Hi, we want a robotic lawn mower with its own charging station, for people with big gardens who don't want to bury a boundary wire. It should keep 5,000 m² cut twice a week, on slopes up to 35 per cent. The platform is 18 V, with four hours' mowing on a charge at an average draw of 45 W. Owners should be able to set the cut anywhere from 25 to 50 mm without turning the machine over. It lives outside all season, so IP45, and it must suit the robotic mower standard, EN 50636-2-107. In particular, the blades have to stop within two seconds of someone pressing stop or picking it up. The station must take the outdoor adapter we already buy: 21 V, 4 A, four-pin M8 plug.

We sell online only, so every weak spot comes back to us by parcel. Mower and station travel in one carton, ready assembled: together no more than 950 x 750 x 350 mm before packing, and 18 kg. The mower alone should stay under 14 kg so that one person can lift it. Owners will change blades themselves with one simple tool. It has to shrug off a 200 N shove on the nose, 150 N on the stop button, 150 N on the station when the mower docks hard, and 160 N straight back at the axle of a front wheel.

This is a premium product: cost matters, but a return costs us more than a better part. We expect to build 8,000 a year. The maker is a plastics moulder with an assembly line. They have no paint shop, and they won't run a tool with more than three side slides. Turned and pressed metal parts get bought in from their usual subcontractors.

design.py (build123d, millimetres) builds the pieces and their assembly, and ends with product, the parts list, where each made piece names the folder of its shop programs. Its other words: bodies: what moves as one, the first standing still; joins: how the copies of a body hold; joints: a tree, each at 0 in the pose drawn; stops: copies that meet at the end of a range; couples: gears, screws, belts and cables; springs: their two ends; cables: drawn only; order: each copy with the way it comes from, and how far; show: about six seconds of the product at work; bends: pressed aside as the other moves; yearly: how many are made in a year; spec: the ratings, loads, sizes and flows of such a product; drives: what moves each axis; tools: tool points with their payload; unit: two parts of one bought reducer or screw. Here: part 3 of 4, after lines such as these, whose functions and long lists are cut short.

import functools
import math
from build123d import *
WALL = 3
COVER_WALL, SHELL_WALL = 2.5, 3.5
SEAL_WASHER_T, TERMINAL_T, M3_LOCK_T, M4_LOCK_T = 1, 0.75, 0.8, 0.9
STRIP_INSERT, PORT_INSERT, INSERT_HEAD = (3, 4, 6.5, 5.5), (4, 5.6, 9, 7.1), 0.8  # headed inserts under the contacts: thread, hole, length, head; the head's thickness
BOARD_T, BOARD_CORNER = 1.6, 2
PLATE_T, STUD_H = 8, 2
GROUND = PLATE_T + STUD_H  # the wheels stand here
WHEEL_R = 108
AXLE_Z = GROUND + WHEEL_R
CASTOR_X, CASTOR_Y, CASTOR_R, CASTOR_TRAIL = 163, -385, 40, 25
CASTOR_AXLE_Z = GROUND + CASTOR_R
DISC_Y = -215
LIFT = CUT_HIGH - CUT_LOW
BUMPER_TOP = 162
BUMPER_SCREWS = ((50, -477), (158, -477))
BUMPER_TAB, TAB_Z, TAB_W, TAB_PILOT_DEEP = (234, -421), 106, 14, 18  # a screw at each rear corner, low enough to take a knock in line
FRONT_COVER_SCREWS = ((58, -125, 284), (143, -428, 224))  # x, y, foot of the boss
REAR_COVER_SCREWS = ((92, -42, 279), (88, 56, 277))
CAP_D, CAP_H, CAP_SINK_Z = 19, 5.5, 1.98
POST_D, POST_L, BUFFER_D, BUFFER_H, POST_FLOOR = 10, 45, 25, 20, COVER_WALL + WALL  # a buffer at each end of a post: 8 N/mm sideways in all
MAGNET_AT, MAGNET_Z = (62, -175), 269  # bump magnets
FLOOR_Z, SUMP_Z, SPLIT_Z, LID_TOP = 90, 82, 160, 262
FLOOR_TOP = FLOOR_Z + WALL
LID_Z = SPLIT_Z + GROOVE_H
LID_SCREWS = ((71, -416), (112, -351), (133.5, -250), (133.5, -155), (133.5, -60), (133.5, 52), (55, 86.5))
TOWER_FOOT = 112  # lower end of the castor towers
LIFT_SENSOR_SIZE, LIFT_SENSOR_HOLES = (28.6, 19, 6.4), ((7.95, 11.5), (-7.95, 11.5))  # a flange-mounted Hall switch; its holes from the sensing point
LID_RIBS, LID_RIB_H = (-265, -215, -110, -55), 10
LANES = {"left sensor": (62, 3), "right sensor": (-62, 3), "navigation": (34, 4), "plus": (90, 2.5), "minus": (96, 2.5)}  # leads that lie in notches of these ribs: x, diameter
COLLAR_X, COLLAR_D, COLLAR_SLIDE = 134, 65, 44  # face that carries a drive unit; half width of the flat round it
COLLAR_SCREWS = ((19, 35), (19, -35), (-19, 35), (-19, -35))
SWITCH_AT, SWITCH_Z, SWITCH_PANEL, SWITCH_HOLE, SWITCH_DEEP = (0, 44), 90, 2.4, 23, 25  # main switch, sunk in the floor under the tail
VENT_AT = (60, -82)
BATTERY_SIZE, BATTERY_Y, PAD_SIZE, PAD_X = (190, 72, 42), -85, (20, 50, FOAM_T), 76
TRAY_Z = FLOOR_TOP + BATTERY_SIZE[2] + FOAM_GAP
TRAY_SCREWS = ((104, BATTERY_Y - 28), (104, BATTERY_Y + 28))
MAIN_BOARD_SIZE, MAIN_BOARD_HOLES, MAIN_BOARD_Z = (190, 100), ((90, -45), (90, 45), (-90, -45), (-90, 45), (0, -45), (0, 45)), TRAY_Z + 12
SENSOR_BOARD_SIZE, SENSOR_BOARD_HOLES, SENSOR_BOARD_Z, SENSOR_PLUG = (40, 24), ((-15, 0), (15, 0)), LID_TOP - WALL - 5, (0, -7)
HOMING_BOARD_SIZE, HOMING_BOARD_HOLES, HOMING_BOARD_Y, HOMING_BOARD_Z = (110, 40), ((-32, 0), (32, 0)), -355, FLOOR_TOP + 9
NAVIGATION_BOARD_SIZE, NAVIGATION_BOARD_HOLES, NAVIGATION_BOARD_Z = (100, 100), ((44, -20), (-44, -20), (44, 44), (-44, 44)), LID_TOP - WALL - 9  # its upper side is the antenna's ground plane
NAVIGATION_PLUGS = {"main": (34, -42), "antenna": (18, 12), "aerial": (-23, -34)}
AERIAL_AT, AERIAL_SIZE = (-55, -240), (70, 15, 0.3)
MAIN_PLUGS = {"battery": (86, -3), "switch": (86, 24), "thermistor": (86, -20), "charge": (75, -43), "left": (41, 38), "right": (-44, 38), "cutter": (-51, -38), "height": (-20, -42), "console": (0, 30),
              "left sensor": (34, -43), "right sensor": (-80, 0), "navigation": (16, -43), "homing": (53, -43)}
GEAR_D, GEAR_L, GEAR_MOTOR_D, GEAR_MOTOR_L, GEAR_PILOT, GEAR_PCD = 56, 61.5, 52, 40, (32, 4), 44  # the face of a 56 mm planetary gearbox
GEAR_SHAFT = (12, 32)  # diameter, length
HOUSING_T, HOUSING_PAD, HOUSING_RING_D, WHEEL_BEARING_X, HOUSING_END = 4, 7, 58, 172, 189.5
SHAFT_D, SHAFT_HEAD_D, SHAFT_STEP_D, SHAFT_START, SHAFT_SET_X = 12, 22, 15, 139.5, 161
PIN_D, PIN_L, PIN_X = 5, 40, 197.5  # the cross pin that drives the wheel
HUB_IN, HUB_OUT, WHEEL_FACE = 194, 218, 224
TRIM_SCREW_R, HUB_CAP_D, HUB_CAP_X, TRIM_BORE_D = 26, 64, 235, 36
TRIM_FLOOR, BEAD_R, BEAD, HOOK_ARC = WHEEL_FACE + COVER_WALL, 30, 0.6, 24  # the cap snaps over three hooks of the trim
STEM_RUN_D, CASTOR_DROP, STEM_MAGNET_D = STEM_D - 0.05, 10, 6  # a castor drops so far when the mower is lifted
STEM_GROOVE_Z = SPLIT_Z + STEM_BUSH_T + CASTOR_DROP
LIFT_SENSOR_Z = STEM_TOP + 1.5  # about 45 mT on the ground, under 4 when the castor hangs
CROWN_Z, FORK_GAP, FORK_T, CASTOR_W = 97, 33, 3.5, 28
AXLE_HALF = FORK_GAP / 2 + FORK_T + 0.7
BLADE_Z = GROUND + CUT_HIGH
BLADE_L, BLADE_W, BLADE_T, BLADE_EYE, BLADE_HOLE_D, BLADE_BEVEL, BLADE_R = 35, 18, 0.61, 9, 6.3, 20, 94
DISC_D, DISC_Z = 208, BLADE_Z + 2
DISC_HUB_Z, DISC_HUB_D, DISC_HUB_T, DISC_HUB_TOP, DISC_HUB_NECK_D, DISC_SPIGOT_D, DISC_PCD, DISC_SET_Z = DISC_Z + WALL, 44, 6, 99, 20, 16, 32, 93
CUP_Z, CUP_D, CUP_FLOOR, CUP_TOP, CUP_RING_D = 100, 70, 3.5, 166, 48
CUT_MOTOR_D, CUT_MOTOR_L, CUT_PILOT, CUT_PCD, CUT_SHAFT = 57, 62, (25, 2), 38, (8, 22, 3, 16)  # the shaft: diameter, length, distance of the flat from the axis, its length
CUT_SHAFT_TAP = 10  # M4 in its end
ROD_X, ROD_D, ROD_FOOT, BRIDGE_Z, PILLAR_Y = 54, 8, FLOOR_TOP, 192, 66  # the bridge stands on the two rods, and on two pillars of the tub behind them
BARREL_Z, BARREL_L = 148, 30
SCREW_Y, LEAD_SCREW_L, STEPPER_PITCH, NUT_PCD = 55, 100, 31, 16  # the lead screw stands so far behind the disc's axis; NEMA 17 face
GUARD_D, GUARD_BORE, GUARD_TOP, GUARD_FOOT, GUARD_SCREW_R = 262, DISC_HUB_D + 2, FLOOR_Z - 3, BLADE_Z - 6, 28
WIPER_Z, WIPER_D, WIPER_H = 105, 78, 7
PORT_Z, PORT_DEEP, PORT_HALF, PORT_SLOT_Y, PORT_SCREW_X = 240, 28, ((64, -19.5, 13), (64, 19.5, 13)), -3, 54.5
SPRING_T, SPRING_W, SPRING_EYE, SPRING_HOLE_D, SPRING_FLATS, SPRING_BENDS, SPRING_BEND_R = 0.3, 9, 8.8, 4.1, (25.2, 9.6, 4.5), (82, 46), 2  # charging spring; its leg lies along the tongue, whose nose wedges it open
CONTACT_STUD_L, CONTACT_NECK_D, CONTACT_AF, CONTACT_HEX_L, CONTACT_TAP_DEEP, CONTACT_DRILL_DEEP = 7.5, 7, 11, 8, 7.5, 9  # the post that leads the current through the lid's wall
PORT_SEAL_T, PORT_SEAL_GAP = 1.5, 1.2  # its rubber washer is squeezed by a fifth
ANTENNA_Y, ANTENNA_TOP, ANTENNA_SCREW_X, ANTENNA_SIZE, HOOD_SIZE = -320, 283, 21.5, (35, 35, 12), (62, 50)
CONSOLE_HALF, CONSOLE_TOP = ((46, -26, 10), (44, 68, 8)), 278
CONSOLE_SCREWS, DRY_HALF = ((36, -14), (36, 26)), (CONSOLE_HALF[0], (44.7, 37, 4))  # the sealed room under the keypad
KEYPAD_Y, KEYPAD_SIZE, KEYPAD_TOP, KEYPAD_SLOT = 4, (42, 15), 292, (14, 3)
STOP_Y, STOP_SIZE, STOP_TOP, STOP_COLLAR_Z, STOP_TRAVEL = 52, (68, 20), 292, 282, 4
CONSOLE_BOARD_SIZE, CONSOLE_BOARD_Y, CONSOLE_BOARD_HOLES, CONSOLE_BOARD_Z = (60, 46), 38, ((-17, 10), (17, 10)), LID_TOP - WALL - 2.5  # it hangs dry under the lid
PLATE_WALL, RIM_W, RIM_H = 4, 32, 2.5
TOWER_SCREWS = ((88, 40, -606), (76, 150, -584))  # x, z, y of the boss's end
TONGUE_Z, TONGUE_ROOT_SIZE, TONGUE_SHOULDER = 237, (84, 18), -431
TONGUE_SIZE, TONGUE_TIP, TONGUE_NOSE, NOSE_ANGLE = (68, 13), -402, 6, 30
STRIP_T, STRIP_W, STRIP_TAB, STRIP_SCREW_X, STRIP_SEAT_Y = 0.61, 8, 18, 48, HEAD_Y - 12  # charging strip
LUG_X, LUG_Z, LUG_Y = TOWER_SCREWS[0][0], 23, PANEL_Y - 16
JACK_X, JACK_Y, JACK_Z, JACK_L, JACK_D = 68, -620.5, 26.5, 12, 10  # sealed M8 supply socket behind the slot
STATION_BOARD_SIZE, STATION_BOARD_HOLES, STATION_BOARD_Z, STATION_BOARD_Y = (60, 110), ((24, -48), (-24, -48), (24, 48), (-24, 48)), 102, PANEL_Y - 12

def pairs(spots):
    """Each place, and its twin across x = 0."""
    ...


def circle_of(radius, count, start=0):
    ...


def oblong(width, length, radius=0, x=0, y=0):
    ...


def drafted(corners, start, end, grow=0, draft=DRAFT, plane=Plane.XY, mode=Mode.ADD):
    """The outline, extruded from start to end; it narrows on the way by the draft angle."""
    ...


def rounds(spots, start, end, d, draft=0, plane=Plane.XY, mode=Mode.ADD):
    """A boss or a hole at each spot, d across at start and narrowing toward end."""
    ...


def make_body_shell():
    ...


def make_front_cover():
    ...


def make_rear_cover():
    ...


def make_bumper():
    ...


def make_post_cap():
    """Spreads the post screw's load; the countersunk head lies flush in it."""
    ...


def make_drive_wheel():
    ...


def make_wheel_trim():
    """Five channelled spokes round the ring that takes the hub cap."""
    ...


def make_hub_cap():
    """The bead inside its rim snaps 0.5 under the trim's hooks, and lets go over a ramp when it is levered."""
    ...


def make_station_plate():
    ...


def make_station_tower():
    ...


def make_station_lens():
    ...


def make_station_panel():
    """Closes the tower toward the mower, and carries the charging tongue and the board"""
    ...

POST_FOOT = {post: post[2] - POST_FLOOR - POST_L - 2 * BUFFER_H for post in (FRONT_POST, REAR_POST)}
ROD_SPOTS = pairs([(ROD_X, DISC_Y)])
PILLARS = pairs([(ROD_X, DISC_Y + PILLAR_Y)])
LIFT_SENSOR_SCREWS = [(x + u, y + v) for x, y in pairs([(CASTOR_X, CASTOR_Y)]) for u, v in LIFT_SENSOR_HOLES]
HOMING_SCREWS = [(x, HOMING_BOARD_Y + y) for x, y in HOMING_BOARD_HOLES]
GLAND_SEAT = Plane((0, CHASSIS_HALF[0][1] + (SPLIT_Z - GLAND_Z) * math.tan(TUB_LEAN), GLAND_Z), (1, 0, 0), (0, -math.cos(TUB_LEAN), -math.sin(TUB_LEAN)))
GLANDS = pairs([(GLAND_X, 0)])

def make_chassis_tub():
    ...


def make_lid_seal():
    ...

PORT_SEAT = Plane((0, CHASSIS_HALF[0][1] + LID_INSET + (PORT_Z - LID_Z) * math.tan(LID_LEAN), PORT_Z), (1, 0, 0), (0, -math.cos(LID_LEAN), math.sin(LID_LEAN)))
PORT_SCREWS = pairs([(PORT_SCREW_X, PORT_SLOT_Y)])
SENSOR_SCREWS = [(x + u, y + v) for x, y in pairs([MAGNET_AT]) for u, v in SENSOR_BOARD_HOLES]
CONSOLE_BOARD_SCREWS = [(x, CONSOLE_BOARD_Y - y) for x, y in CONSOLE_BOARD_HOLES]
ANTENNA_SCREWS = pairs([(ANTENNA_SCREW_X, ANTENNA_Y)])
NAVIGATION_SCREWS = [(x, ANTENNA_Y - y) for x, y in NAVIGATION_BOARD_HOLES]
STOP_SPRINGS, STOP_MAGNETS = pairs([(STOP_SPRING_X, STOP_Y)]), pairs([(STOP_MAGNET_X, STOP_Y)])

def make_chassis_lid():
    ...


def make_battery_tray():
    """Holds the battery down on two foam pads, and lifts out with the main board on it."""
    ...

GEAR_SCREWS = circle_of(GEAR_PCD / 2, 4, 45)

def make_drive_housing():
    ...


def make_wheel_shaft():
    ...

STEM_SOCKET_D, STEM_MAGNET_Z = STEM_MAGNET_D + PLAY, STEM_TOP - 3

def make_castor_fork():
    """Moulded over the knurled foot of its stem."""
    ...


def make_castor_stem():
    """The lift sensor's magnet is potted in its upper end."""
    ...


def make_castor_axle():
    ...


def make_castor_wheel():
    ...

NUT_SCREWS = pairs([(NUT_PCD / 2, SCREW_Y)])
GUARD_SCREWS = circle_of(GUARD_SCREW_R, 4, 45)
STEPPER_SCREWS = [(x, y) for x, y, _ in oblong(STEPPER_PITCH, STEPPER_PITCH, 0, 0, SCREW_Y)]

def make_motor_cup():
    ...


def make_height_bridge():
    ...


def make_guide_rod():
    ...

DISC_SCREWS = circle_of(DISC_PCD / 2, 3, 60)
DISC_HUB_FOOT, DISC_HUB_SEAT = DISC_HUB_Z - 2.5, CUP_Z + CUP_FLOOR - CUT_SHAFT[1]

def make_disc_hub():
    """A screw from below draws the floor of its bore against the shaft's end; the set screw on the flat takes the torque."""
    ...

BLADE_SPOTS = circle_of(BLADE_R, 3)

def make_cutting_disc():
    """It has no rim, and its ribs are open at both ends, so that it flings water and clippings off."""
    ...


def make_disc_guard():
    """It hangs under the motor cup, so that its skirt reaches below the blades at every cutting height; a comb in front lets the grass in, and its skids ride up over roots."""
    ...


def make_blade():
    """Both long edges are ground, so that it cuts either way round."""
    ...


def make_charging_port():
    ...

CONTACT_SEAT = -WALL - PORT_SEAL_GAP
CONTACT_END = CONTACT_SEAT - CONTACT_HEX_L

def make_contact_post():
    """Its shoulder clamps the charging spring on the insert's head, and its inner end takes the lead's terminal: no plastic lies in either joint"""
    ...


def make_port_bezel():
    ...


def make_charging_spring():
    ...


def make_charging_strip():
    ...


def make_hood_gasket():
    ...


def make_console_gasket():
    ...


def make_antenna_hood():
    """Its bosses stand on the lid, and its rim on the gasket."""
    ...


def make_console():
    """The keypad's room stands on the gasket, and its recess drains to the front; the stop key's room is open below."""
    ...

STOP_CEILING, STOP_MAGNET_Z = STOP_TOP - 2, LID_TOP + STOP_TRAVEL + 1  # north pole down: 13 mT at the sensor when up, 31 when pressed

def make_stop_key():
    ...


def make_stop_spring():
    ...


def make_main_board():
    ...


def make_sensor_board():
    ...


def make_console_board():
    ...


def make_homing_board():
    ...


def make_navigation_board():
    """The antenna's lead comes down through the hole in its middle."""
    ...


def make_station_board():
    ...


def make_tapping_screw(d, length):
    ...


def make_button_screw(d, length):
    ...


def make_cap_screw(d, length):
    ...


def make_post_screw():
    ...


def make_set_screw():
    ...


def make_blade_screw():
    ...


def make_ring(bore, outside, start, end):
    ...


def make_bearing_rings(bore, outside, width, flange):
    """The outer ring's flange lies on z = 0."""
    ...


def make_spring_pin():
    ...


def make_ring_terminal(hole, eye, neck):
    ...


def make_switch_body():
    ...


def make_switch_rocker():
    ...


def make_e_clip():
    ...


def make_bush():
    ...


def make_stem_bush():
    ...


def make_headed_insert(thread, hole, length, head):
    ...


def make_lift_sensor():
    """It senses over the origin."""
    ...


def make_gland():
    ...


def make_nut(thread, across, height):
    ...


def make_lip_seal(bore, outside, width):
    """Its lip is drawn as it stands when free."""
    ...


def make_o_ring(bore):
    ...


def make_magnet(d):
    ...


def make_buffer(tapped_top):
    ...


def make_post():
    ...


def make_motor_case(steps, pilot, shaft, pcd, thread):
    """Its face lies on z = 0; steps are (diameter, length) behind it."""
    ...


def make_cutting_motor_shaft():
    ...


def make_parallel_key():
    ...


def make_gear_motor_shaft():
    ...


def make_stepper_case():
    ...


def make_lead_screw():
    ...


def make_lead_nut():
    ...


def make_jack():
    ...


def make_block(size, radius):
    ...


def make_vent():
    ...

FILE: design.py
def make_keypad():
    with BuildPart() as keypad:
        drafted(oblong(*KEYPAD_SIZE, 3), 0, 0.8, draft=0)
        rounds([(-13, 0), (0, 0), (13, 0)], 0.8, 1.3, 9, 45)
        rounds(pairs([(6.5, 5)]), 0.8, 1.1, 2.4, 45)  # lamps
    return keypad.part


# ---- places
UP, DOWN, AHEAD, BACK, LEFT, RIGHT = (0, 0, 1), (0, 0, -1), (0, -1, 0), (0, 1, 0), (1, 0, 0), (-1, 0, 0)
OVER = Rot(180, 0, 0)
AXLES = [Plane((0, 0, AXLE_Z), DOWN, way).location for way in (LEFT, RIGHT)]
CASTORS = [Pos(x, y, 0) for x, y in pairs([(CASTOR_X, CASTOR_Y)])]
CASTOR_AXLES = [castor * Plane((0, CASTOR_TRAIL, CASTOR_AXLE_Z), DOWN, way).location for castor, way in zip(CASTORS, (LEFT, RIGHT))]
CUTTER = Pos(0, DISC_Y, 0)
CUT_MOTOR = CUTTER * Pos(0, 0, CUP_Z + CUP_FLOOR) * OVER
STEPPER = CUTTER * Pos(0, SCREW_Y, BRIDGE_Z + WALL)
BLADES = [CUTTER * Rot(0, 0, 120 * k) * Pos(BLADE_R, 0, BLADE_Z) for k in range(3)]
POSTS = pairs([(*post, foot) for post, foot in POST_FOOT.items()])
PORT = PORT_SEAT.location
SWITCH = Pos(*SWITCH_AT, SWITCH_Z) * OVER
PORT_EYE_Z, STRIP_EYE_Y = CONTACT_END, STRIP_SEAT_Y - STRIP_T  # where the leads' terminals lie


def standing(spots, z, turn=Rot()):
    """Places at the height z; a screw there has its head up, or down if it is turned OVER."""
    return [Pos(x, y, z) * turn for x, y, *_ in spots]


def facing(spots, y, way):
    """Places at (x, z) on an upright face at y; a screw there has its head toward way."""
    return [Plane((x, y, z), LEFT, way).location for x, z, *_ in spots]


if __name__ == "__main__":
    screw, small_screw = make_tapping_screw(3.5, 13), make_tapping_screw(2.9, 9.5)
    m4x8, m4x10, m5x16, m3x6 = make_button_screw(4, 8), make_button_screw(4, 10), make_cap_screw(5, 16), make_cap_screw(3, 6)
    m5_seal, m4_insert, set_screw = make_ring(5.7, 9, 0, SEAL_WASHER_T), make_ring(4, 5, -8, 0), make_set_screw()
    inner_6901, outer_6901 = make_bearing_rings(12, 24, 6, 26.5)
    bush, clip = make_bush(), make_e_clip()
    wheel, trim, hub_cap, housing, wheel_shaft = make_drive_wheel(), make_wheel_trim(), make_hub_cap(), make_drive_housing(), make_wheel_shaft()
    gear_motor = make_motor_case(((GEAR_D, GEAR_L), (GEAR_MOTOR_D, GEAR_MOTOR_L)), GEAR_PILOT, GEAR_SHAFT, GEAR_PCD, 5)
    fork, stem, castor_wheel, castor_axle = make_castor_fork(), make_castor_stem(), make_castor_wheel(), make_castor_axle()
    strip_spots = pairs([(STRIP_SCREW_X, TONGUE_Z)])
    assembly = Compound(children=[
        Pos() * make_station_plate(),  # Station plate-1
        Pos() * make_station_tower(),  # Station tower-1
        Pos() * make_station_lens(),  # Station lens-1
        Pos() * make_station_panel(),  # Station panel-1
        *[Plane((side * (TONGUE_SIZE[0] / 2 + STRIP_TAB), STRIP_EYE_Y, TONGUE_Z), (-side, 0, 0), BACK).location * make_charging_strip() for side in (1, -1)],  # Charging strip
        *[Plane((side * STRIP_SCREW_X, STRIP_EYE_Y, TONGUE_Z), (-side, 0, 0), AHEAD).location * make_ring_terminal(3.2, 5.7, 5) for side in (1, -1)],  # Strip terminal
        *[at * make_headed_insert(*STRIP_INSERT) for at in facing(strip_spots, STRIP_SEAT_Y, AHEAD)],  # Strip insert
        *[at * make_ring(3.1, 6.2, 0, M3_LOCK_T) for at in facing(strip_spots, STRIP_EYE_Y - TERMINAL_T, AHEAD)],  # Strip lock washer
        *[at * make_cap_screw(3, 8) for at in facing(strip_spots, STRIP_EYE_Y - TERMINAL_T - M3_LOCK_T, AHEAD)],  # Strip screw
        facing([(0, STATION_BOARD_Z)], STATION_BOARD_Y, AHEAD)[0] * make_station_board(),  # Station board-1
        *[at * small_screw for at in facing([(x, STATION_BOARD_Z + z) for x, z in STATION_BOARD_HOLES], STATION_BOARD_Y - BOARD_T, AHEAD)],  # Station board screw
        *[at * screw for at in facing(pairs([(LUG_X, LUG_Z)]), LUG_Y - WALL, AHEAD)],  # Panel screw
        *[at * screw for x, z, end in TOWER_SCREWS for at in facing(pairs([(x, z)]), end + WALL, BACK)],  # Tower screw
        facing([(JACK_X, JACK_Z)], JACK_Y - 0.03, AHEAD)[0] * make_jack(),  # Supply socket-1
        facing([(JACK_X, JACK_Z)], JACK_Y + WALL + 0.03, BACK)[0] * make_nut(JACK_D, 12, 2.5),  # Socket nut-1
        Pos() * make_chassis_tub(),  # Chassis tub-1
        SWITCH * make_switch_body(),  # Main switch-1
        SWITCH * make_switch_rocker(),  # Main switch rocker-1
        *[GLAND_SEAT.location * at * make_gland() for at in standing(GLANDS, 0)],  # Cable gland
        *[GLAND_SEAT.location * at * make_nut(12, 17, 4.5) for at in standing(GLANDS, -WALL - 0.02, OVER)],  # Gland nut
        Pos(0, HOMING_BOARD_Y, HOMING_BOARD_Z) * make_homing_board(),  # Homing board-1
        *[at * small_screw for at in standing(HOMING_SCREWS, HOMING_BOARD_Z + BOARD_T)],  # Homing board screw
        Pos() * make_lid_seal(),  # Lid seal-1
        Pos() * make_chassis_lid(),  # Chassis lid-1
        Pos(*VENT_AT, LID_TOP) * make_vent(),  # Vent-1
        *[at * screw for at in standing(pairs(LID_SCREWS), LID_Z + WALL)],  # Lid screw
        Pos() * make_body_shell(),  # Body shell-1
        Pos() * make_front_cover(),  # Front cover-1
        Pos() * make_rear_cover(),  # Rear cover-1
        Pos() * make_bumper(),  # Bumper-1
        *[Pos(x, y, foot - WALL) * OVER * screw for x, y, foot in pairs(FRONT_COVER_SCREWS + REAR_COVER_SCREWS)],  # Cover screw

        *[at * screw for at in standing(pairs(BUMPER_SCREWS), BUMPER_TOP - SHELL_WALL, OVER) + standing(pairs([BUMPER_TAB]), TAB_Z - SHELL_WALL, OVER)],  # Bumper screw
        *[at * make_magnet(10) for at in standing(pairs([MAGNET_AT]), MAGNET_Z)],  # Shell magnet
        *[Pos(x, y, foot) * make_ring(6, 7, -12, 0) for x, y, _, foot in POSTS],  # Post insert
        *[Pos(x, y, foot) * make_buffer(False) for x, y, _, foot in POSTS],  # Rubber buffer
        *[Pos(x, y, foot + BUFFER_H) * make_post() for x, y, _, foot in POSTS],  # Shell post
        *[Pos(x, y, foot + BUFFER_H + POST_L) * make_buffer(True) for x, y, _, foot in POSTS],  # Top buffer
        *[Pos(x, y, seat) * make_post_cap() for x, y, seat, _ in POSTS],  # Post cap
        *[Pos(x, y, seat + CAP_H) * make_post_screw() for x, y, seat, _ in POSTS],  # Post screw
        *[axle * Pos(0, 0, COLLAR_X) * gear_motor for axle in AXLES],  # Gear motor
        *[axle * Pos(0, 0, COLLAR_X) * make_gear_motor_shaft() for axle in AXLES],  # Gear motor shaft
        *[axle * Pos(0, 0, COLLAR_X) * make_parallel_key() for axle in AXLES],  # Shaft key
        *[axle * housing for axle in AXLES],  # Drive housing
        *[axle * Pos(0, 0, COLLAR_X + 0.75) * make_o_ring(HOUSING_RING_D) for axle in AXLES],  # Housing O-ring
        *[axle * at * m5_seal for axle in AXLES for at in standing(GEAR_SCREWS, COLLAR_X + HOUSING_PAD)],  # Gear motor screw seal
        *[axle * at * m5x16 for axle in AXLES for at in standing(GEAR_SCREWS, COLLAR_X + HOUSING_PAD + SEAL_WASHER_T)],  # Gear motor screw
        *[axle * at * screw for axle in AXLES for at in standing(COLLAR_SCREWS, COLLAR_X + HOUSING_T)],  # Housing screw
        *[axle * Pos(0, 0, WHEEL_BEARING_X) * inner_6901 for axle in AXLES],  # Wheel bearing inner ring
        *[axle * Pos(0, 0, WHEEL_BEARING_X) * outer_6901 for axle in AXLES],  # Wheel bearing outer ring
        *[axle * Pos(0, 0, HOUSING_END - 0.5) * OVER * make_lip_seal(SHAFT_D, 24, 7) for axle in AXLES],  # Shaft seal
        *[axle * wheel_shaft for axle in AXLES],  # Wheel shaft
        *[axle * Pos(GEAR_SHAFT[0] / 2 + 6, 0, SHAFT_SET_X) * Rot(0, 90, 0) * set_screw for axle in AXLES],  # Shaft set screw
        *[axle * Pos(0, 0, PIN_X) * Rot(90, 0, 0) * make_spring_pin() for axle in AXLES],  # Cross pin
        *[axle * wheel for axle in AXLES],  # Drive wheel
        *[axle * Pos(0, 0, HUB_OUT) * make_ring(6.4, 18, 0, 1.6) for axle in AXLES],  # Wheel washer
        *[axle * Pos(0, 0, HUB_OUT + 1.6) * make_button_screw(6, 10) for axle in AXLES],  # Wheel screw
        *[axle * trim for axle in AXLES],  # Wheel trim
        *[axle * at * screw for axle in AXLES for at in standing(circle_of(TRIM_SCREW_R, 3), TRIM_FLOOR)],  # Trim screw
        *[axle * hub_cap for axle in AXLES],  # Hub cap
        *[castor * seat * make_stem_bush() for seat in (Pos(0, 0, SPLIT_Z), Pos(0, 0, TOWER_FOOT) * OVER) for castor in CASTORS],  # Stem bush
        *[castor * stem for castor in CASTORS],  # Castor stem
        *[castor * Pos(0, 0, STEM_GROOVE_Z) * Rot(0, 0, 90) * clip for castor in CASTORS],  # Stem clip
        *[castor * Pos(0, 0, STEM_MAGNET_Z) * make_magnet(STEM_MAGNET_D) for castor in CASTORS],  # Stem magnet
        *[castor * Pos(0, 0, LIFT_SENSOR_Z) * make_lift_sensor() for castor in CASTORS],  # Lift sensor
        *[at * small_screw for at in standing(LIFT_SENSOR_SCREWS, LIFT_SENSOR_Z + LIFT_SENSOR_SIZE[2] / 2)],  # Lift sensor screw
        *[castor * fork for castor in CASTORS],  # Castor fork
        *[at * castor_axle for at in CASTOR_AXLES],  # Castor axle
        *[at * Pos(0, 0, AXLE_HALF + 0.05) * Rot(0, 0, 180) * clip for at in CASTOR_AXLES],  # Axle clip
        *[at * castor_wheel for at in CASTOR_AXLES],  # Castor wheel
        *[at * turn * Pos(0, 0, CASTOR_W / 2) * bush for at in CASTOR_AXLES for turn in (Rot(), OVER)],  # Castor bush
        CUTTER * Pos(0, 0, WIPER_Z + WIPER_H) * OVER * make_lip_seal(CUP_D, WIPER_D, WIPER_H),  # Cup wiper-1
        CUTTER * make_motor_cup(),  # Motor cup-1
        *[at * bush for at in standing(ROD_SPOTS, BARREL_Z + BARREL_L) + standing(ROD_SPOTS, BARREL_Z, OVER)],  # Guide bush
        *[at * make_guide_rod() for at in standing(ROD_SPOTS, 0)],  # Guide rod
        *[at * m4x10 for at in standing(ROD_SPOTS, BRIDGE_Z + WALL)],  # Rod screw
        CUTTER * make_height_bridge(),  # Height bridge-1
        *[at * screw for at in standing(PILLARS, BRIDGE_Z + WALL)],  # Bridge screw
        STEPPER * make_stepper_case(),  # Height motor-1
        STEPPER * make_lead_screw(),  # Lead screw-1
        CUTTER * Pos(0, SCREW_Y, CUP_TOP) * make_lead_nut(),  # Lead nut-1
        *[CUTTER * at * m3x6 for at in standing(STEPPER_SCREWS, BRIDGE_Z, OVER)],  # Height motor screw
        *[CUTTER * at * m3x6 for at in standing(NUT_SCREWS, CUP_TOP - WALL, OVER)],  # Nut screw
        CUTTER * Pos(0, 0, CUP_Z + CUP_FLOOR - 0.75) * make_o_ring(CUP_RING_D),  # Cup O-ring-1
        CUT_MOTOR * make_motor_case(((CUT_MOTOR_D, CUT_MOTOR_L),), CUT_PILOT, CUT_SHAFT, CUT_PCD, 4),  # Cutting motor-1
        CUT_MOTOR * make_cutting_motor_shaft(),  # Cutting motor shaft-1
        *[CUTTER * at * m4x10 for at in standing(circle_of(CUT_PCD / 2, 4, 45), CUP_Z, OVER)],  # Cutting motor screw
        CUTTER * make_disc_hub(),  # Disc hub-1
        CUTTER * Pos(CUT_SHAFT[2] + 6, 0, DISC_SET_Z) * Rot(0, 90, 0) * set_screw,  # Hub set screw-1
        CUTTER * Pos(0, 0, DISC_HUB_FOOT) * OVER * make_button_screw(4, 16),  # Hub screw-1
        CUTTER * make_cutting_disc(),  # Cutting disc-1
        *[CUTTER * at * m4x8 for at in standing(DISC_SCREWS, DISC_Z, OVER)],  # Disc screw
        *[at * Pos(0, 0, 1) * OVER * m4_insert for at in BLADES],  # Blade insert
        *[at * make_blade() for at in BLADES],  # Blade
        *[at * Pos(0, 0, 1) * OVER * make_blade_screw() for at in BLADES],  # Blade screw
        CUTTER * make_disc_guard(),  # Disc guard-1
        *[CUTTER * at * screw for at in standing(GUARD_SCREWS, GUARD_TOP - WALL, OVER)],  # Guard screw
        Pos(0, BATTERY_Y, FLOOR_TOP) * make_block(BATTERY_SIZE, 9),  # Battery-1
        *[at * make_block(PAD_SIZE, 0) for at in standing(pairs([(PAD_X, BATTERY_Y)]), TRAY_Z, OVER)],  # Battery pad
        Pos() * make_battery_tray(),  # Battery tray-1
        *[at * screw for at in standing(pairs(TRAY_SCREWS), TRAY_Z + WALL)],  # Tray screw
        Pos(0, BATTERY_Y, MAIN_BOARD_Z) * make_main_board(),  # Main board-1
        *[Pos(0, BATTERY_Y, 0) * at * small_screw for at in standing(MAIN_BOARD_HOLES, MAIN_BOARD_Z + BOARD_T)],  # Main board screw
        *[at * make_sensor_board() for at in standing(pairs([MAGNET_AT]), SENSOR_BOARD_Z, OVER)],  # Sensor board
        *[at * small_screw for at in standing(SENSOR_SCREWS, SENSOR_BOARD_Z - BOARD_T, OVER)],  # Sensor board screw
        PORT * make_charging_port(),  # Charging port-1
        PORT * make_port_bezel(),  # Port bezel-1
        *[PORT * Pos(0, PORT_SLOT_Y, 0) * Rot(0, 0, turn) * Pos(-PORT_SCREW_X - SPRING_EYE, 0, 0) * make_charging_spring() for turn in (180, 0)],  # Charging spring
        *[PORT * at * make_headed_insert(*PORT_INSERT) for at in standing(PORT_SCREWS, SPRING_T, OVER)],  # Port insert
        *[PORT * at * make_ring(CONTACT_NECK_D, CONTACT_AF, 0, PORT_SEAL_T) for at in standing(PORT_SCREWS, CONTACT_SEAT)],  # Port screw seal
        *[PORT * at * make_contact_post() for at in standing(PORT_SCREWS, 0)],  # Contact post
        *[PORT * at * Rot(0, 0, 90) * make_ring_terminal(4.3, 8, 7) for at in standing(PORT_SCREWS, PORT_EYE_Z, OVER)],  # Port terminal
        *[PORT * at * make_ring(4.1, 7.6, 0, M4_LOCK_T) for at in standing(PORT_SCREWS, PORT_EYE_Z - TERMINAL_T, OVER)],  # Port lock washer
        *[PORT * at * m4x8 for at in standing(PORT_SCREWS, PORT_EYE_Z - TERMINAL_T - M4_LOCK_T, OVER)],  # Port screw
        Pos(0, ANTENNA_Y, LID_TOP) * make_block(ANTENNA_SIZE, 3),  # Antenna-1
        Pos(0, 0, LID_TOP) * make_hood_gasket(),  # Hood gasket-1
        Pos() * make_antenna_hood(),  # Antenna hood-1
        *[at * small_screw for at in standing(ANTENNA_SCREWS, LID_TOP - WALL, OVER)],  # Hood screw
        Pos(0, ANTENNA_Y, NAVIGATION_BOARD_Z) * OVER * make_navigation_board(),  # Navigation board-1
        *[at * small_screw for at in standing(NAVIGATION_SCREWS, NAVIGATION_BOARD_Z - BOARD_T, OVER)],  # Navigation board screw
        Pos(*AERIAL_AT, LID_TOP - WALL) * OVER * make_block(AERIAL_SIZE, 1),  # Mobile aerial-1
        Pos(0, CONSOLE_BOARD_Y, CONSOLE_BOARD_Z) * OVER * make_console_board(),  # Console board-1
        *[at * small_screw for at in standing(CONSOLE_BOARD_SCREWS, CONSOLE_BOARD_Z - BOARD_T, OVER)],  # Console board screw
        Pos(0, 0, LID_TOP) * make_console_gasket(),  # Console gasket-1
        Pos() * make_console(),  # Console-1
        Pos(0, KEYPAD_Y, KEYPAD_TOP - 4) * make_keypad(),  # Keypad-1
        *[at * screw for at in standing(pairs(CONSOLE_SCREWS), LID_TOP - WALL, OVER)],  # Console screw
        Pos() * make_stop_key(),  # Stop key-1
        *[at * make_magnet(10) for at in standing(STOP_MAGNETS, STOP_MAGNET_Z)],  # Stop magnet
        *[at * make_stop_spring() for at in standing(STOP_SPRINGS, LID_TOP)],  # Stop spring
    ])


# ---- the product
def copies(name, *numbers):
    return [f"{name}-{n}" for n in numbers]


def every(name, count):
    return copies(name, *range(1, count + 1))


def moulded(name, material, finish):
    return {name: {"folder": name.lower().replace(" ", "_"), "material": material, "finish": finish}}


def tapped(d, pitch, spots, start, end, male=False):
    return [{"male": male, "d": d, "pitch": pitch, "from": [x, y, start], "to": [x, y, end]} for x, y, *_ in spots]


def put(what, way, travel=30):
    return {"put": [what] if isinstance(what, str) else what, "from": way, "travel": travel}


def group(name, first, *steps):
    return {"group": name, "steps": [{"put": [first] if isinstance(first, str) else first}, *steps]}


def bearing(name, n):
    return [f"{name} bearing inner ring-{n}", f"{name} bearing outer ring-{n}"]


def hinge(name, on, at, axis, **more):
    return {"name": name, "type": "hinge", "on": on, "moves": name, "at": at, "axis": axis, **more}


def lead(d, finish, *points):
    """A cable through (x, y, z, way), on the chassis unless a body is named after the way."""
    return {"d": d, "finish": finish + " rubber", "through": [[body[0] if body else "chassis", [x, y, z], list(way)] for x, y, z, way, *body in points]}


def plug(name, x=0, y=0):
    return (MAIN_PLUGS[name][0] + x, BATTERY_Y + MAIN_PLUGS[name][1] + y, MAIN_BOARD_Z + BOARD_T, UP)


GREY, RED, BLACK, SATIN, DARK = "#647074 plastic", "#ee2340 plastic", "#161617 plastic", "#2e2e30 plastic", "#3c3c3e plastic"
SIDES = ((1, "left", LEFT, RIGHT), (2, "right", RIGHT, LEFT))  # number, name, outward, inward
CENTRE = [(0, 0)]
GEAR_MOTOR = "brushless planetary gear motor 56 mm, 18 V 30 W, 51:1, 55 rpm, 4 N m, Hall sensors"
CUT_MOTOR_NAME = "brushless motor 57 mm, 18 V 65 W, 2500 rpm, 0.22 N m, Hall sensors, sealed bearings"
HEIGHT_MOTOR = "lead screw stepper motor 17 x 34, Tr8 x 2, 100 long, 1.3 A, nut with its flange tapped M3"
MAIN_SWITCH = "round rocker switch, hole 23, on-off, 16 A, sealed to IP65"
STAINLESS = {"material": "stainless steel 304", "finish": "stainless steel"}
BACK_OUT, STEER = 150, 14  # the mower's run and turn on the plate
ROLL, CASTOR_ROLL = -math.degrees(1 / WHEEL_R), -math.degrees(1 / CASTOR_R)  # degrees a millimetre

pieces = {
    **moulded("Station plate", "PP", BLACK), **moulded("Station tower", "ASA", SATIN), **moulded("Station lens", "PC", "#48484b plastic"), **moulded("Station panel", "ASA", BLACK),
    **moulded("Body shell", "ASA", GREY), **moulded("Front cover", "ASA", RED), **moulded("Rear cover", "ASA", RED), **moulded("Bumper", "PP", DARK), **moulded("Post cap", "PA6", BLACK),
    **moulded("Chassis tub", "PC-ABS", BLACK), **moulded("Chassis lid", "PC-ABS", BLACK), **moulded("Battery tray", "PC-ABS V0", DARK),
    **moulded("Drive housing", "PBT-GF30", BLACK), **moulded("Drive wheel", "PP", SATIN), **moulded("Wheel trim", "ASA", "#c01c30 plastic"), **moulded("Hub cap", "PP", SATIN),
    **moulded("Castor fork", "PA6-GF30", BLACK), **moulded("Castor wheel", "PP", SATIN),
    **moulded("Motor cup", "PA6-GF30", DARK), **moulded("Height bridge", "PA6-GF30", DARK), **moulded("Cutting disc", "PA6-GF30", BLACK), **moulded("Disc guard", "PP-GF30", BLACK),
    **moulded("Charging port", "PC-ABS", BLACK), **moulded("Port bezel", "PC-ABS", "white plastic"), **moulded("Antenna hood", "ASA", "#4c4c50 plastic"), **moulded("Console", "ASA", SATIN), **moulded("Stop key", "ASA", RED),
    "Wheel shaft": {"folder": "wheel_shaft", "material": "stainless steel 303", "finish": "stainless steel"},
    "Castor stem": {"folder": "castor_stem", **STAINLESS},
    "Castor axle": {"folder": "castor_axle", **STAINLESS},
    "Guide rod": {"folder": "guide_rod", "material": "stainless steel 303", "finish": "stainless steel"},
    "Disc hub": {"folder": "disc_hub", "material": "aluminium 6061-T6", "finish": "aluminium"},
    "Contact post": {"folder": "contact_post", "material": "brass C260", "finish": "tin"},
    "Blade": {"folder": "blade", "material": "stainless steel 420", "finish": "stainless steel"},
    "Charging strip": {"folder": "charging_strip", **STAINLESS},
    "Charging spring": {"folder": "charging_spring", "material": "stainless spring steel 301", "finish": "stainless steel", "flexible": True},
    "Stop spring": {"folder": "stop_spring", **STAINLESS},
    **{name: {"folder": name.lower().replace(" ", "_"), "material": "foam", "finish": "black rubber"} for name in ("Hood gasket", "Console gasket")},  # closed-cell, self-adhesive
    **{name: {"folder": name.lower().replace(" ", "_"), "material": "FR4", "finish": "green plastic"} for name in ("Main board", "Sensor board", "Console board", "Homing board", "Navigation board", "Station board")},
    # Fasteners that get wet are stainless. Machine screws, set screws and studs carry a nylon locking patch, as liquid thread lock crazes PC-ABS and ASA.
    # The post screws have none: they run in by hand until they clamp, so that they can't wind the buffers up. Nor have the screws of the contacts.
    **{name + " screw": {"bought": "TAPPING 3.5x13", **STAINLESS} for name in ("Panel", "Tower", "Lid", "Cover", "Bumper", "Housing", "Trim", "Tray", "Bridge", "Guard", "Console")},
    **{name + " screw": {"bought": "TAPPING 2.9x9.5", **STAINLESS} for name in ("Station board", "Main board", "Sensor board", "Console board", "Homing board", "Navigation board", "Lift sensor", "Hood")},
    "Post screw": {"bought": "ISO10642 M6x16", "material": "stainless steel 304", "finish": "blackened steel"},
    **{name + " screw": {"bought": size, **STAINLESS} for name, size in (
        ("Gear motor", "ISO4762 M5x16"), ("Wheel", "ISO7380 M6x10"), ("Rod", "ISO7380 M4x10"), ("Cutting motor", "ISO7380 M4x10"), ("Disc", "ISO7380 M4x8"), ("Port", "ISO7380 M4x8"),
        ("Hub", "ISO7380 M4x16"), ("Strip", "ISO4762 M3x8"), ("Height motor", "ISO4762 M3x6"), ("Nut", "ISO4762 M3x6"), ("Shaft set", "ISO4026 M5x6"), ("Hub set", "ISO4026 M5x6"))},
    "Cross pin": {"bought": "slotted spring pin ISO 8752 5 x 40, heavy duty", "material": "stainless spring steel 301", "finish": "stainless steel", "grams": 3.7},
    "Wheel washer": {"bought": "large washer ISO 7093 M6", **STAINLESS, "grams": 2.8},
    "Gear motor screw seal": {"bought": "bonded seal M5, 5.7 x 9 x 1, nitrile", **STAINLESS, "grams": 0.2},
    "Port screw seal": {"bought": "flat sealing washer 7 x 11 x 1.5, EPDM", "material": "rubber EPDM", "finish": "black rubber", "grams": 0.1},
    **{name + " lock washer": {"bought": f"spring lock washer {size}, DIN 127 B", "material": "stainless spring steel 301", "finish": "stainless steel", "grams": grams} for name, size, grams in (("Strip", "M3", 0.11), ("Port", "M4", 0.18))},
    **{name + " insert": {"bought": f"headed heat-set insert M{d} x {length}, head {head}", "material": "brass", "finish": "brass", "grams": grams, "threads": tapped(d, pitch, CENTRE, -INSERT_HEAD, -length)}
       for name, (d, _, length, head), pitch, grams in (("Strip", STRIP_INSERT, 0.5, 0.4), ("Port", PORT_INSERT, 0.7, 1.1))},
    "Shaft key": {"bought": "parallel key DIN 6885 A 4 x 4 x 16", "material": "steel C45", "finish": "steel", "grams": 1.9},
    "Cable gland": {"bought": "cable gland M12 x 1.5, polyamide, for cables of 3 to 6.5, with sealing lip, IP68", "material": "PA6", "finish": BLACK, "grams": 3.5, "threads": tapped(12, 1.5, CENTRE, 0, -8, True)},
    "Gland nut": {"bought": "gland lock nut M12 x 1.5, polyamide", "material": "PA6", "finish": BLACK, "grams": 0.7, "threads": tapped(12, 1.5, CENTRE, 0, 4.5)},
    **{name + " terminal": {"bought": f"crimp eye for an {size} screw and 1.5 mm2 wire", "material": "copper, tinned", "finish": "tin", "grams": 0.6} for name, size in (("Strip", "M3"), ("Port", "M4"))},
    "Blade screw": {"bought": "mower blade shoulder screw 6 x 1, M4 x 7", **STAINLESS, "grams": 2.2, "threads": tapped(4, 0.7, CENTRE, 0, -7, True)},
    "Post insert": {"bought": "INSERT M6x12"}, "Blade insert": {"bought": "INSERT M4x8"},
    "Stem clip": {"bought": "DIN6799 7", **STAINLESS}, "Axle clip": {"bought": "DIN6799 7", **STAINLESS},
    "Shell magnet": {"bought": "MAGNET 10x3"}, "Stop magnet": {"bought": "MAGNET 10x3"}, "Stem magnet": {"bought": "MAGNET 6x3"},
    **{f"Wheel bearing {ring} ring": {"bought": "sealed flanged ball bearing F6901-2RS, 12 x 24 x 6", "material": "bearing steel 100Cr6", "finish": "steel", "grams": grams} for ring, grams in (("inner", 3.5), ("outer", 8.5))},
    "Stem bush": {"bought": "flanged plain bush 10 x 12 x 10, flange 18, plastic", "material": "filled pa6 with solid lubricant", "finish": "grey plastic", "grams": 0.7},
    "Lift sensor": {"bought": "potted Hall switch, flange mount, 3 to 24 V, open collector, 10 mT, with its lead, IP67", "material": "PA6", "finish": BLACK, "grams": 3},
    **{name: {"bought": "flanged sintered bush 8 x 12 x 8, flange 16 x 2", "material": "sintered bronze", "finish": "bronze", "grams": 4.6} for name in ("Castor bush", "Guide bush")},
    "Shaft seal": {"bought": "rotary shaft seal 12 x 24 x 7, type A, nbr", "material": "rubber NBR", "finish": "black rubber", "grams": 5},
    "Cup wiper": {"bought": "rod wiper seal 70 x 78 x 7, nbr", "material": "rubber NBR", "finish": "black rubber", "grams": 6},
    "Housing O-ring": {"bought": f"ORING {HOUSING_RING_D}x2"}, "Cup O-ring": {"bought": f"ORING {CUP_RING_D}x2"},
    "Lid seal": {"bought": "sponge cord 4 mm, closed-cell EPDM foam, spliced", "material": "foam EPDM", "finish": "black rubber", "grams": 9},
    "Battery pad": {"bought": "self-adhesive foam pad 20 x 50 x 3", "material": "foam EPDM", "finish": "black rubber", "grams": 0.5},
    "Vent": {"bought": "self-adhesive membrane vent 19 mm on a polyester backing, IP67", "material": "PET", "finish": "white plastic", "grams": 0.1},
    "Rubber buffer": {"bought": "rubber buffer mount 25 x 20 M6, two studs 18 mm", "material": "steel and natural rubber", "finish": "black rubber", "grams": 31,
                      "threads": tapped(6, 1, CENTRE, 0, -18, True) + tapped(6, 1, CENTRE, BUFFER_H, BUFFER_H + 18, True)},
    "Top buffer": {"bought": "rubber buffer mount 25 x 20 M6, stud 18 mm and tapped hole", "material": "steel and natural rubber", "finish": "black rubber", "grams": 28.5,
                   "threads": tapped(6, 1, CENTRE, 0, -18, True) + tapped(6, 1, CENTRE, BUFFER_H, BUFFER_H - 6)},
    "Shell post": {"bought": "hexagon standoff M6 x 45, female-female, 10 across flats", "material": "aluminium", "finish": "black paint", "grams": 8, "threads": tapped(6, 1, CENTRE, 0, POST_L)},
    "Main switch": {"bought": MAIN_SWITCH, "material": "PA6", "finish": BLACK, "grams": 6},
    "Main switch rocker": {"bought": MAIN_SWITCH, "material": "PC", "finish": BLACK, "grams": 2.5},
    "Gear motor": {"bought": GEAR_MOTOR, "material": "steel and zinc", "finish": "steel", "grams": 1150, "threads": tapped(5, 0.8, GEAR_SCREWS, 0, -10)},
    "Gear motor shaft": {"bought": GEAR_MOTOR, "material": "steel C45", "finish": "steel", "grams": 35},
    "Cutting motor": {"bought": CUT_MOTOR_NAME, "material": "steel and aluminium", "finish": "aluminium", "grams": 610, "threads": tapped(4, 0.7, circle_of(CUT_PCD / 2, 4, 45), 0, -8)},
    "Cutting motor shaft": {"bought": CUT_MOTOR_NAME, "material": "steel C45", "finish": "steel", "grams": 11, "threads": tapped(4, 0.7, CENTRE, CUT_SHAFT[1], CUT_SHAFT[1] - CUT_SHAFT_TAP)},
    "Height motor": {"bought": HEIGHT_MOTOR, "material": "laminated steel", "finish": "black paint", "grams": 214, "threads": tapped(3, 0.5, oblong(STEPPER_PITCH, STEPPER_PITCH), 0, 4.5)},
    "Lead screw": {"bought": HEIGHT_MOTOR, "material": "stainless steel 304", "finish": "steel", "grams": 38, "threads": tapped(8, 2, CENTRE, -3, -LEAD_SCREW_L, True)},
    "Lead nut": {"bought": HEIGHT_MOTOR, "material": "brass", "finish": "brass", "grams": 14, "threads": tapped(8, 2, CENTRE, -10, 5) + tapped(3, 0.5, circle_of(NUT_PCD / 2, 4), 0, 3.5)},
    "Battery": {"bought": "lithium-ion battery pack 18 V 12 Ah, 5S4P 18650, with protection board and thermistor", "material": "cells in PVC sleeve", "finish": "blue plastic", "grams": 1060},
    "Antenna": {"bought": "active stacked GNSS patch antenna L1/L2, 35 x 35 x 12, 3.3 V, self-adhesive, U.FL lead", "material": "ceramic and FR4", "finish": "#d8c9a8 plastic", "grams": 42},
    "Mobile aerial": {"bought": "flexible LTE antenna 70 x 15, self-adhesive, U.FL lead", "material": "PET", "finish": BLACK, "grams": 0.5},
    "Supply socket": {"bought": "circular connector M8 A, 4 pins, snap-in, panel, front mount, potted leads, 30 V, 3 A a pin, IP65", "material": "brass, nickel plated", "finish": "nickel", "grams": 6,
                      "threads": tapped(JACK_D, 0.75, CENTRE, 0, -JACK_L, True)},
    "Socket nut": {"bought": "panel nut M10 x 0.75", "material": "brass, nickel plated", "finish": "nickel", "grams": 1, "threads": tapped(JACK_D, 0.75, CENTRE, 0, 2.5)},
    "Keypad": {"bought": "membrane keypad, 3 keys and 2 lamps, self-adhesive", "material": "PET", "finish": BLACK, "grams": 1},
}

bodies = {"station": [], "chassis": []}
joints = [{"name": "travel", "type": "turn-slide", "on": "station", "moves": "chassis", "at": [0, 0, GROUND], "axis": BACK, "about": UP, "range": {"slide": [0, BACK_OUT], "turn": [-STEER, STEER]},
           "after": {"travel.slide": BACK_OUT}, "lifts_off": True, "comes_out": True}]
joins = [["Station lens-1", "Station tower-1", "glue"], ["Port bezel-1", "Charging port-1", "glue"], ["Keypad-1", "Console-1", "glue"], *([c, "Stop key-1", "glue"] for c in every("Stop magnet", 2)),
         *([f"{name}-1", "Chassis lid-1", "glue"] for name in ("Antenna", "Mobile aerial", "Vent", "Hood gasket", "Console gasket")),
         *([c, "Body shell-1", "glue"] for c in every("Shell magnet", 2)), *([c, "Battery tray-1", "glue"] for c in every("Battery pad", 2)),
         ["Main switch-1", "Chassis tub-1", "snap"], ["Cup wiper-1", "Chassis tub-1", "press"],
         *([c, host, "press"] for name, host in (("Stem bush", "Chassis tub-1"), ("Guide bush", "Motor cup-1")) for c in every(name, 4)),
         # the knurled inserts are melted in with a hot tip, not pressed cold
         *([c, host, "press"] for name, count, host in (("Post insert", 4, "Chassis tub-1"), ("Blade insert", 3, "Cutting disc-1"), ("Port insert", 2, "Charging port-1"), ("Strip insert", 2, "Station panel-1")) for c in every(name, count))]
undercarriage, castor_stops = [], []
for n, side, out, inward in SIDES:
    one = lambda *names: [f"{name}-{n}" for name in names]
    fours, threes, twos = (list(range(k * n - k + 1, k * n + 1)) for k in (4, 3, 2))
    x = out[0] * CASTOR_X
    bodies[f"{side} wheel"] = one("Drive wheel", "Gear motor shaft", "Shaft key", "Wheel shaft", "Shaft set screw", "Cross pin", "Wheel bearing inner ring", "Wheel washer", "Wheel screw", "Wheel trim", "Hub cap") + copies("Trim screw", *threes)
    bodies[f"{side} castor"] = one("Castor fork", "Castor stem", "Stem clip", "Stem magnet", "Castor axle", "Axle clip")
    bodies[f"{side} castor wheel"] = one("Castor wheel") + copies("Castor bush", *twos)
    # the ground holds a castor up against its collar; it drops to its clip when the mower is lifted
    joints += [hinge(f"{side} wheel", "chassis", [out[0] * HUB_IN, 0, AXLE_Z], LEFT),
               {"name": f"{side} castor", "type": "turn-slide", "on": "chassis", "moves": f"{side} castor", "at": [x, CASTOR_Y, TOWER_FOOT], "axis": UP, "range": {"slide": [-CASTOR_DROP, 0], "turn": [-180, 180]},
                "holds_by": "load", "lifted": True},
               hinge(f"{side} castor wheel", f"{side} castor", [x, CASTOR_Y + CASTOR_TRAIL, CASTOR_AXLE_Z], LEFT)]
    castor_stops += [{"joint": f"{side} castor.slide", "at": at, "between": [f"{name}-{n}", f"Stem bush-{bush}"]} for at, name, bush in ((0, "Castor stem", n + 2), (-CASTOR_DROP, "Stem clip", n))]
    joins += [one("Wheel bearing outer ring", "Drive housing") + ["press"], one("Shaft seal", "Drive housing") + ["press"], one("Hub cap", "Wheel trim") + ["snap"], one("Castor fork", "Castor stem") + ["overmould"],
              one("Cross pin", "Wheel shaft") + ["press"], one("Stem clip", "Castor stem") + ["snap"], one("Axle clip", "Castor axle") + ["snap"], *([c, f"Castor wheel-{n}", "press"] for c in copies("Castor bush", *twos)),
              one("Stem magnet", "Castor stem") + ["glue"]]
    undercarriage += [
        put(f"Stem bush-{n}", UP), put(f"Stem bush-{n + 2}", DOWN),
        group(f"{side} castor wheel", one("Castor wheel"), put(f"Castor bush-{twos[0]}", out), put(f"Castor bush-{twos[1]}", inward)),
        # the stem comes out of the mould already in its fork
        group(f"{side} castor", one("Castor fork"), put(one("Castor stem"), UP), put(one("Stem magnet"), UP, 10), put(f"@{side} castor wheel", DOWN, 70), put(one("Castor axle"), inward, 55), put(one("Axle clip"), DOWN, 15)),
        put(f"@{side} castor", DOWN, 80), put(one("Stem clip"), AHEAD, 15), put(one("Lift sensor"), UP, 15), put(copies("Lift sensor screw", *twos), UP, 15),
        group(f"{side} housing", one("Drive housing"), put(bearing("Wheel", n), inward, 50), put(one("Shaft seal"), out, 15), put(one("Housing O-ring"), inward, 10)),
        group(f"{side} drive", one("Gear motor", "Gear motor shaft"), put(one("Shaft key"), DOWN, 10), put(one("Wheel shaft"), out, 35), put(one("Shaft set screw"), DOWN, 12), put(f"@{side} housing", out, 90),
              put(copies("Gear motor screw seal", *fours), out, 10), put(copies("Gear motor screw", *fours), out, 20), put(one("Cross pin"), BACK, 35)),
        put(f"@{side} drive", out, 110), put(copies("Housing screw", *fours), out, 15),
        put(one("Drive wheel"), out, 45), put(one("Wheel washer"), out, 10), put(one("Wheel screw"), out, 25),
        put(one("Wheel trim"), out, 15), put(copies("Trim screw", *threes), out, 25), put(one("Hub cap"), out, 20)]
bodies["carriage"] = ["Motor cup-1", "Cup O-ring-1", "Cutting motor-1", "Lead nut-1", "Disc guard-1", *every("Guide bush", 4), *every("Nut screw", 2), *every("Cutting motor screw", 4), *every("Guard screw", 4)]
bodies["lead screw"] = ["Lead screw-1"]
bodies["disc"] = ["Cutting disc-1", "Cutting motor shaft-1", "Disc hub-1", "Hub set screw-1", "Hub screw-1", *every("Disc screw", 3), *every("Blade insert", 3), *every("Blade screw", 3)]
bodies["stop key"] = ["Stop key-1", *every("Stop magnet", 2)]
bodies["main switch"] = ["Main switch rocker-1"]
bodies.update({f"blade {n}": [f"Blade-{n}"] for n in (1, 2, 3)})
bodies["station"] = [c for name, count in (("Station plate", 1), ("Station tower", 1), ("Station lens", 1), ("Station panel", 1), ("Station board", 1), ("Supply socket", 1), ("Socket nut", 1), ("Charging strip", 2), ("Strip screw", 2),
                                           ("Strip insert", 2), ("Strip lock washer", 2), ("Strip terminal", 2), ("Station board screw", 4), ("Panel screw", 2), ("Tower screw", 4)) for c in every(name, count)]
# The shell with its covers and bumper floats each way on the buffers; it is listed with the chassis
bodies["chassis"] = [c for count, names in (
    (1, ("Chassis tub", "Main switch", "Lid seal", "Chassis lid", "Vent", "Body shell", "Front cover", "Rear cover", "Bumper", "Cup wiper", "Height bridge", "Height motor", "Battery", "Battery tray",
         "Main board", "Homing board", "Navigation board", "Mobile aerial", "Charging port", "Port bezel", "Antenna", "Hood gasket", "Antenna hood", "Console board", "Console gasket", "Console", "Keypad")),
    (2, ("Shell magnet", "Gear motor", "Drive housing", "Housing O-ring", "Wheel bearing outer ring", "Shaft seal", "Guide rod", "Rod screw", "Bridge screw", "Battery pad", "Sensor board", "Charging spring",
         "Lift sensor", "Cable gland", "Gland nut", "Homing board screw", "Port insert", "Contact post", "Port screw seal", "Port terminal", "Port lock washer", "Port screw", "Hood screw", "Console board screw", "Stop spring")),
    (4, ("Post insert", "Rubber buffer", "Shell post", "Top buffer", "Post cap", "Post screw", "Stem bush", "Lift sensor screw", "Height motor screw", "Tray screw", "Sensor board screw", "Navigation board screw", "Console screw")),
    (6, ("Main board screw", "Bumper screw")), (8, ("Cover screw", "Gear motor screw", "Gear motor screw seal", "Housing screw")), (2 * len(LID_SCREWS), ("Lid screw",))) for name in names for c in every(name, count)]
joints += [{"name": "height", "type": "slide", "on": "chassis", "moves": "carriage", "at": [0, DISC_Y, CUP_TOP], "axis": UP, "range": [-LIFT, 0]},
           hinge("lead screw", "chassis", [0, DISC_Y + SCREW_Y, BRIDGE_Z], UP), hinge("disc", "carriage", [0, DISC_Y, DISC_HUB_Z], UP),
           *(hinge(f"blade {n}", "disc", [x, DISC_Y + y, BLADE_Z], UP) for n, (x, y) in enumerate(BLADE_SPOTS, 1)),
           {"name": "stop key", "type": "slide", "on": "chassis", "moves": "stop key", "at": [0, STOP_Y, CONSOLE_TOP], "axis": UP, "range": [-STOP_TRAVEL, 0]},
           hinge("main switch", "chassis", [*SWITCH_AT, SWITCH_Z], RIGHT, range=[0, 20], holds_by=["Main switch rocker-1", "Main switch-1"])]

OUTSIDE, INSIDE = tuple(PORT_SEAT.z_dir), tuple(-PORT_SEAT.z_dir)  # of the wall that carries the port
order = [
    {"put": ["Station plate-1"]}, put("Supply socket-1", AHEAD, 20), put("Socket nut-1", BACK, 15),
    group("panel", "Station panel-1", put(every("Strip insert", 2), AHEAD, 12), *({"put": [f"Charging strip-{n}"], "path": [[2.8 * out[0], 0, 0], [0, -95, 0]]} for n, _, out, _ in SIDES),
          put(every("Strip terminal", 2), AHEAD, 15), put(every("Strip lock washer", 2), AHEAD, 15), put(every("Strip screw", 2), AHEAD, 15), put("Station board-1", AHEAD, 50), put(every("Station board screw", 4), AHEAD, 15)),

    put("@panel", UP, 40), put(every("Panel screw", 2), AHEAD, 20),
    group("tower", "Station tower-1", put("Station lens-1", AHEAD)), put("@tower", AHEAD, 190), put(every("Tower screw", 4), BACK, 80),
    group("mower", "Chassis tub-1", put(every("Post insert", 4), UP, 15), put(["Main switch-1", "Main switch rocker-1"], DOWN, 40), *undercarriage, put("Cup wiper-1", UP),
          put(every("Cable gland", 2), tuple(GLAND_SEAT.z_dir), 15), put(every("Gland nut", 2), tuple(-GLAND_SEAT.z_dir), 10), put("Homing board-1", UP, 70), put(every("Homing board screw", 2), UP, 15),
          group("tray", "Battery tray-1", put(every("Battery pad", 2), DOWN, 10)), put("Battery-1", UP, 90), put("@tray", UP, 110), put(every("Tray screw", 4), UP, 20), put("Main board-1", UP, 100), put(every("Main board screw", 6), UP, 15),
          group("bridge", "Height bridge-1", put(["Height motor-1", "Lead screw-1", "Lead nut-1"], UP, 110), put(every("Height motor screw", 4), DOWN, 15)),
          group("cutting unit", "Motor cup-1", put(copies("Guide bush", 1, 2), UP, 15), put(copies("Guide bush", 3, 4), DOWN, 15), put("Cup O-ring-1", UP, 80), put(["Cutting motor-1", "Cutting motor shaft-1"], UP, 100),
                put(every("Cutting motor screw", 4), DOWN, 15), put("Disc hub-1", DOWN, 30), put("Hub screw-1", DOWN, 20), put("Hub set screw-1", LEFT, 12), put(every("Guide rod", 2), UP, 90),
                put("@bridge", UP, 90), put(every("Nut screw", 2), DOWN, 10), put(every("Rod screw", 2), UP, 15)),
          put("@cutting unit", UP, 125), put(every("Bridge screw", 2), UP, 15), put("Disc guard-1", DOWN, 80), put(every("Guard screw", 4), DOWN, 15),
          group("disc", "Cutting disc-1", put(every("Blade insert", 3), DOWN, 12), put(every("Blade", 3), DOWN, 10), put(every("Blade screw", 3), DOWN, 12)),
          put("@disc", DOWN, 20), put(every("Disc screw", 3), DOWN, 12),
          group("stop key", "Stop key-1", put(every("Stop magnet", 2), DOWN, 10)),
          group("console", "Console-1", put("Keypad-1", UP, 10), put("@stop key", DOWN, 35)),
          group("port", "Charging port-1", put("Port bezel-1", OUTSIDE, 10), put(every("Port insert", 2), INSIDE, 12), put(every("Charging spring", 2), INSIDE)),
          group("lid", "Chassis lid-1", put(every("Sensor board", 2), DOWN, 100), put(every("Sensor board screw", 4), DOWN, 15), put("Console board-1", DOWN, 100), put(every("Console board screw", 2), DOWN, 15),
                put(["Vent-1", "Console gasket-1", "Hood gasket-1", "Antenna-1"], UP, 10), put(every("Stop spring", 2), UP, 15), put("@console", UP, 35), put(every("Console screw", 4), DOWN, 15),
                put("Antenna hood-1", UP, 20), put(every("Hood screw", 2), DOWN, 15), put("@port", OUTSIDE, 15),
                put(every("Port screw seal", 2), INSIDE, 10), put(every("Contact post", 2), INSIDE, 20), put(every("Port terminal", 2), INSIDE, 10), put(every("Port lock washer", 2), INSIDE, 10), put(every("Port screw", 2), INSIDE, 15),
                put("Mobile aerial-1", DOWN, 100), put("Navigation board-1", DOWN, 100), put(every("Navigation board screw", 4), DOWN, 15)),
          put("Lid seal-1", UP, 70), put("@lid", UP, 80), put(every("Lid screw", 2 * len(LID_SCREWS)), UP, 15),
          put(every("Rubber buffer", 4), UP, 25), put(every("Shell post", 4), UP, 25), put(every("Top buffer", 4), UP, 25),
          group("shell", "Body shell-1", put(every("Shell magnet", 2), DOWN, 10), put("Front cover-1", UP, 110), put("Rear cover-1", UP), put(every("Cover screw", 8), DOWN, 15), put("Bumper-1", DOWN, 130), put(every("Bumper screw", 6), DOWN, 15)),
          put("@shell", UP, 270), put(every("Post cap", 4), UP, 20), put(every("Post screw", 4), UP, 25)),
    put("@mower", BACK, 750),
]

# Supply rails
#   station 21 V 4 A, from the mains charger (constant current, then constant voltage) by the supply socket, two pins a pole, to the station board: 5 A fuse, two leads to the charging strips;
#     a timer drives the homing loop with 10 kHz, through the four cores of its cable in series
#   charging: from the two springs in the port through a 5 A fuse, two transistors back to back and a shunt to the battery's side of the main switch. The controller closes them only between 0 and 45 deg C
#     by the pack's thermistor, and opens them when the current has fallen; with the main switch off it is dead and they stay open. A resistor passes 40 mA round them, to wake a flat pack
#   battery 18 V (15 to 21 V), 15 A peak, by a 15 A fuse and the main switch
#   drive 18 V, 15 A peak, from the main switch through a transistor that RUN holds on: all motor bridges. With RUN low they get 0.1 A at most, which keeps their brakes alive
#   5 V 1.5 A (step-down converter; it runs while the main switch is on, through a diode each from the battery or the charger, so that the controller starts with a flat pack):
#     navigation board, the motors' Hall sensors, buzzer; 3.3 V 0.3 A: controller, inertial sensor, sensor boards, homing board, lift sensors, console
# Drives and inputs, each with its cable to the plug of its name on the main board
#   left, right: gear motor, 2.2 A rated and 5 A peak; cutter: 3.8 A rated and 5 A peak; each has three half bridges, and a cable of 3 phases and 5 Hall cores
#   height: stepper, 1.3 A a phase, on two full bridges; it finds its zero against the upper stop. No axis has a holding brake: the lead screw locks itself
#   RUN is a latch that only the keypad's start key sets. Either stop channel clears it, as do both castors hanging for 0.2 s, a lead that is off, and switching on.
#     That cuts the drive rail, holds the stepper's inputs low, and turns on the low side of all nine half bridges, which brakes the three motors
#   the buzzer warns before the blades start, and sounds through the vent's membrane
#   console: keypad with two lamps, and the two stop channels, each a Hall sensor under one end of the key that allows running only between 7 and 20 mT
#   left and right sensor: a bump and its direction, from the shell's magnets in three axes; tilting is read by the inertial sensor
#   homing: two coils that find the middle of the station's loop, and the lift sensor over each castor's stem
#   navigation: RTK receiver with the patch antenna, and the modem that fetches its corrections, with the mobile aerial
GEAR_SOCKET_X, CUT_SOCKET_Z = COLLAR_X - GEAR_L - GEAR_MOTOR_L - 5, CUP_Z + CUP_FLOOR + CUT_MOTOR_L + 5
LANE_Z, LOOP_Z = LID_TOP - 2 * WALL - 2.5, (PLATE_T - PLATE_WALL) / 2
STATION_FACE, HOMING_FACE, NAVIGATION_FACE = STATION_BOARD_Y - BOARD_T, HOMING_BOARD_Z + BOARD_T, NAVIGATION_BOARD_Z - BOARD_T


def service_loop(lane, start, ribs):
    """From a plug aft, round, and forward through the notches of so many ribs: the lid lifts 200 mm with its leads plugged in."""
    x = LANES[lane][0]
    return [start, (x, start[1] + 50, 205, BACK), (x, 24, 206, BACK), (x, 44, 226, UP), (x, 24, 246, AHEAD), *((x, y, LANE_Z, AHEAD) for y in LID_RIBS[::-1][:ribs])]


def navigation(name, way):
    return (NAVIGATION_PLUGS[name][0], ANTENNA_Y - NAVIGATION_PLUGS[name][1], NAVIGATION_FACE - 1.3 * (name != "main"), way)


def port_terminal(side):
    return (*PORT_SEAT.from_local_coords((side * PORT_SCREW_X, PORT_SLOT_Y - 17, PORT_EYE_Z - 1.8)), UP)
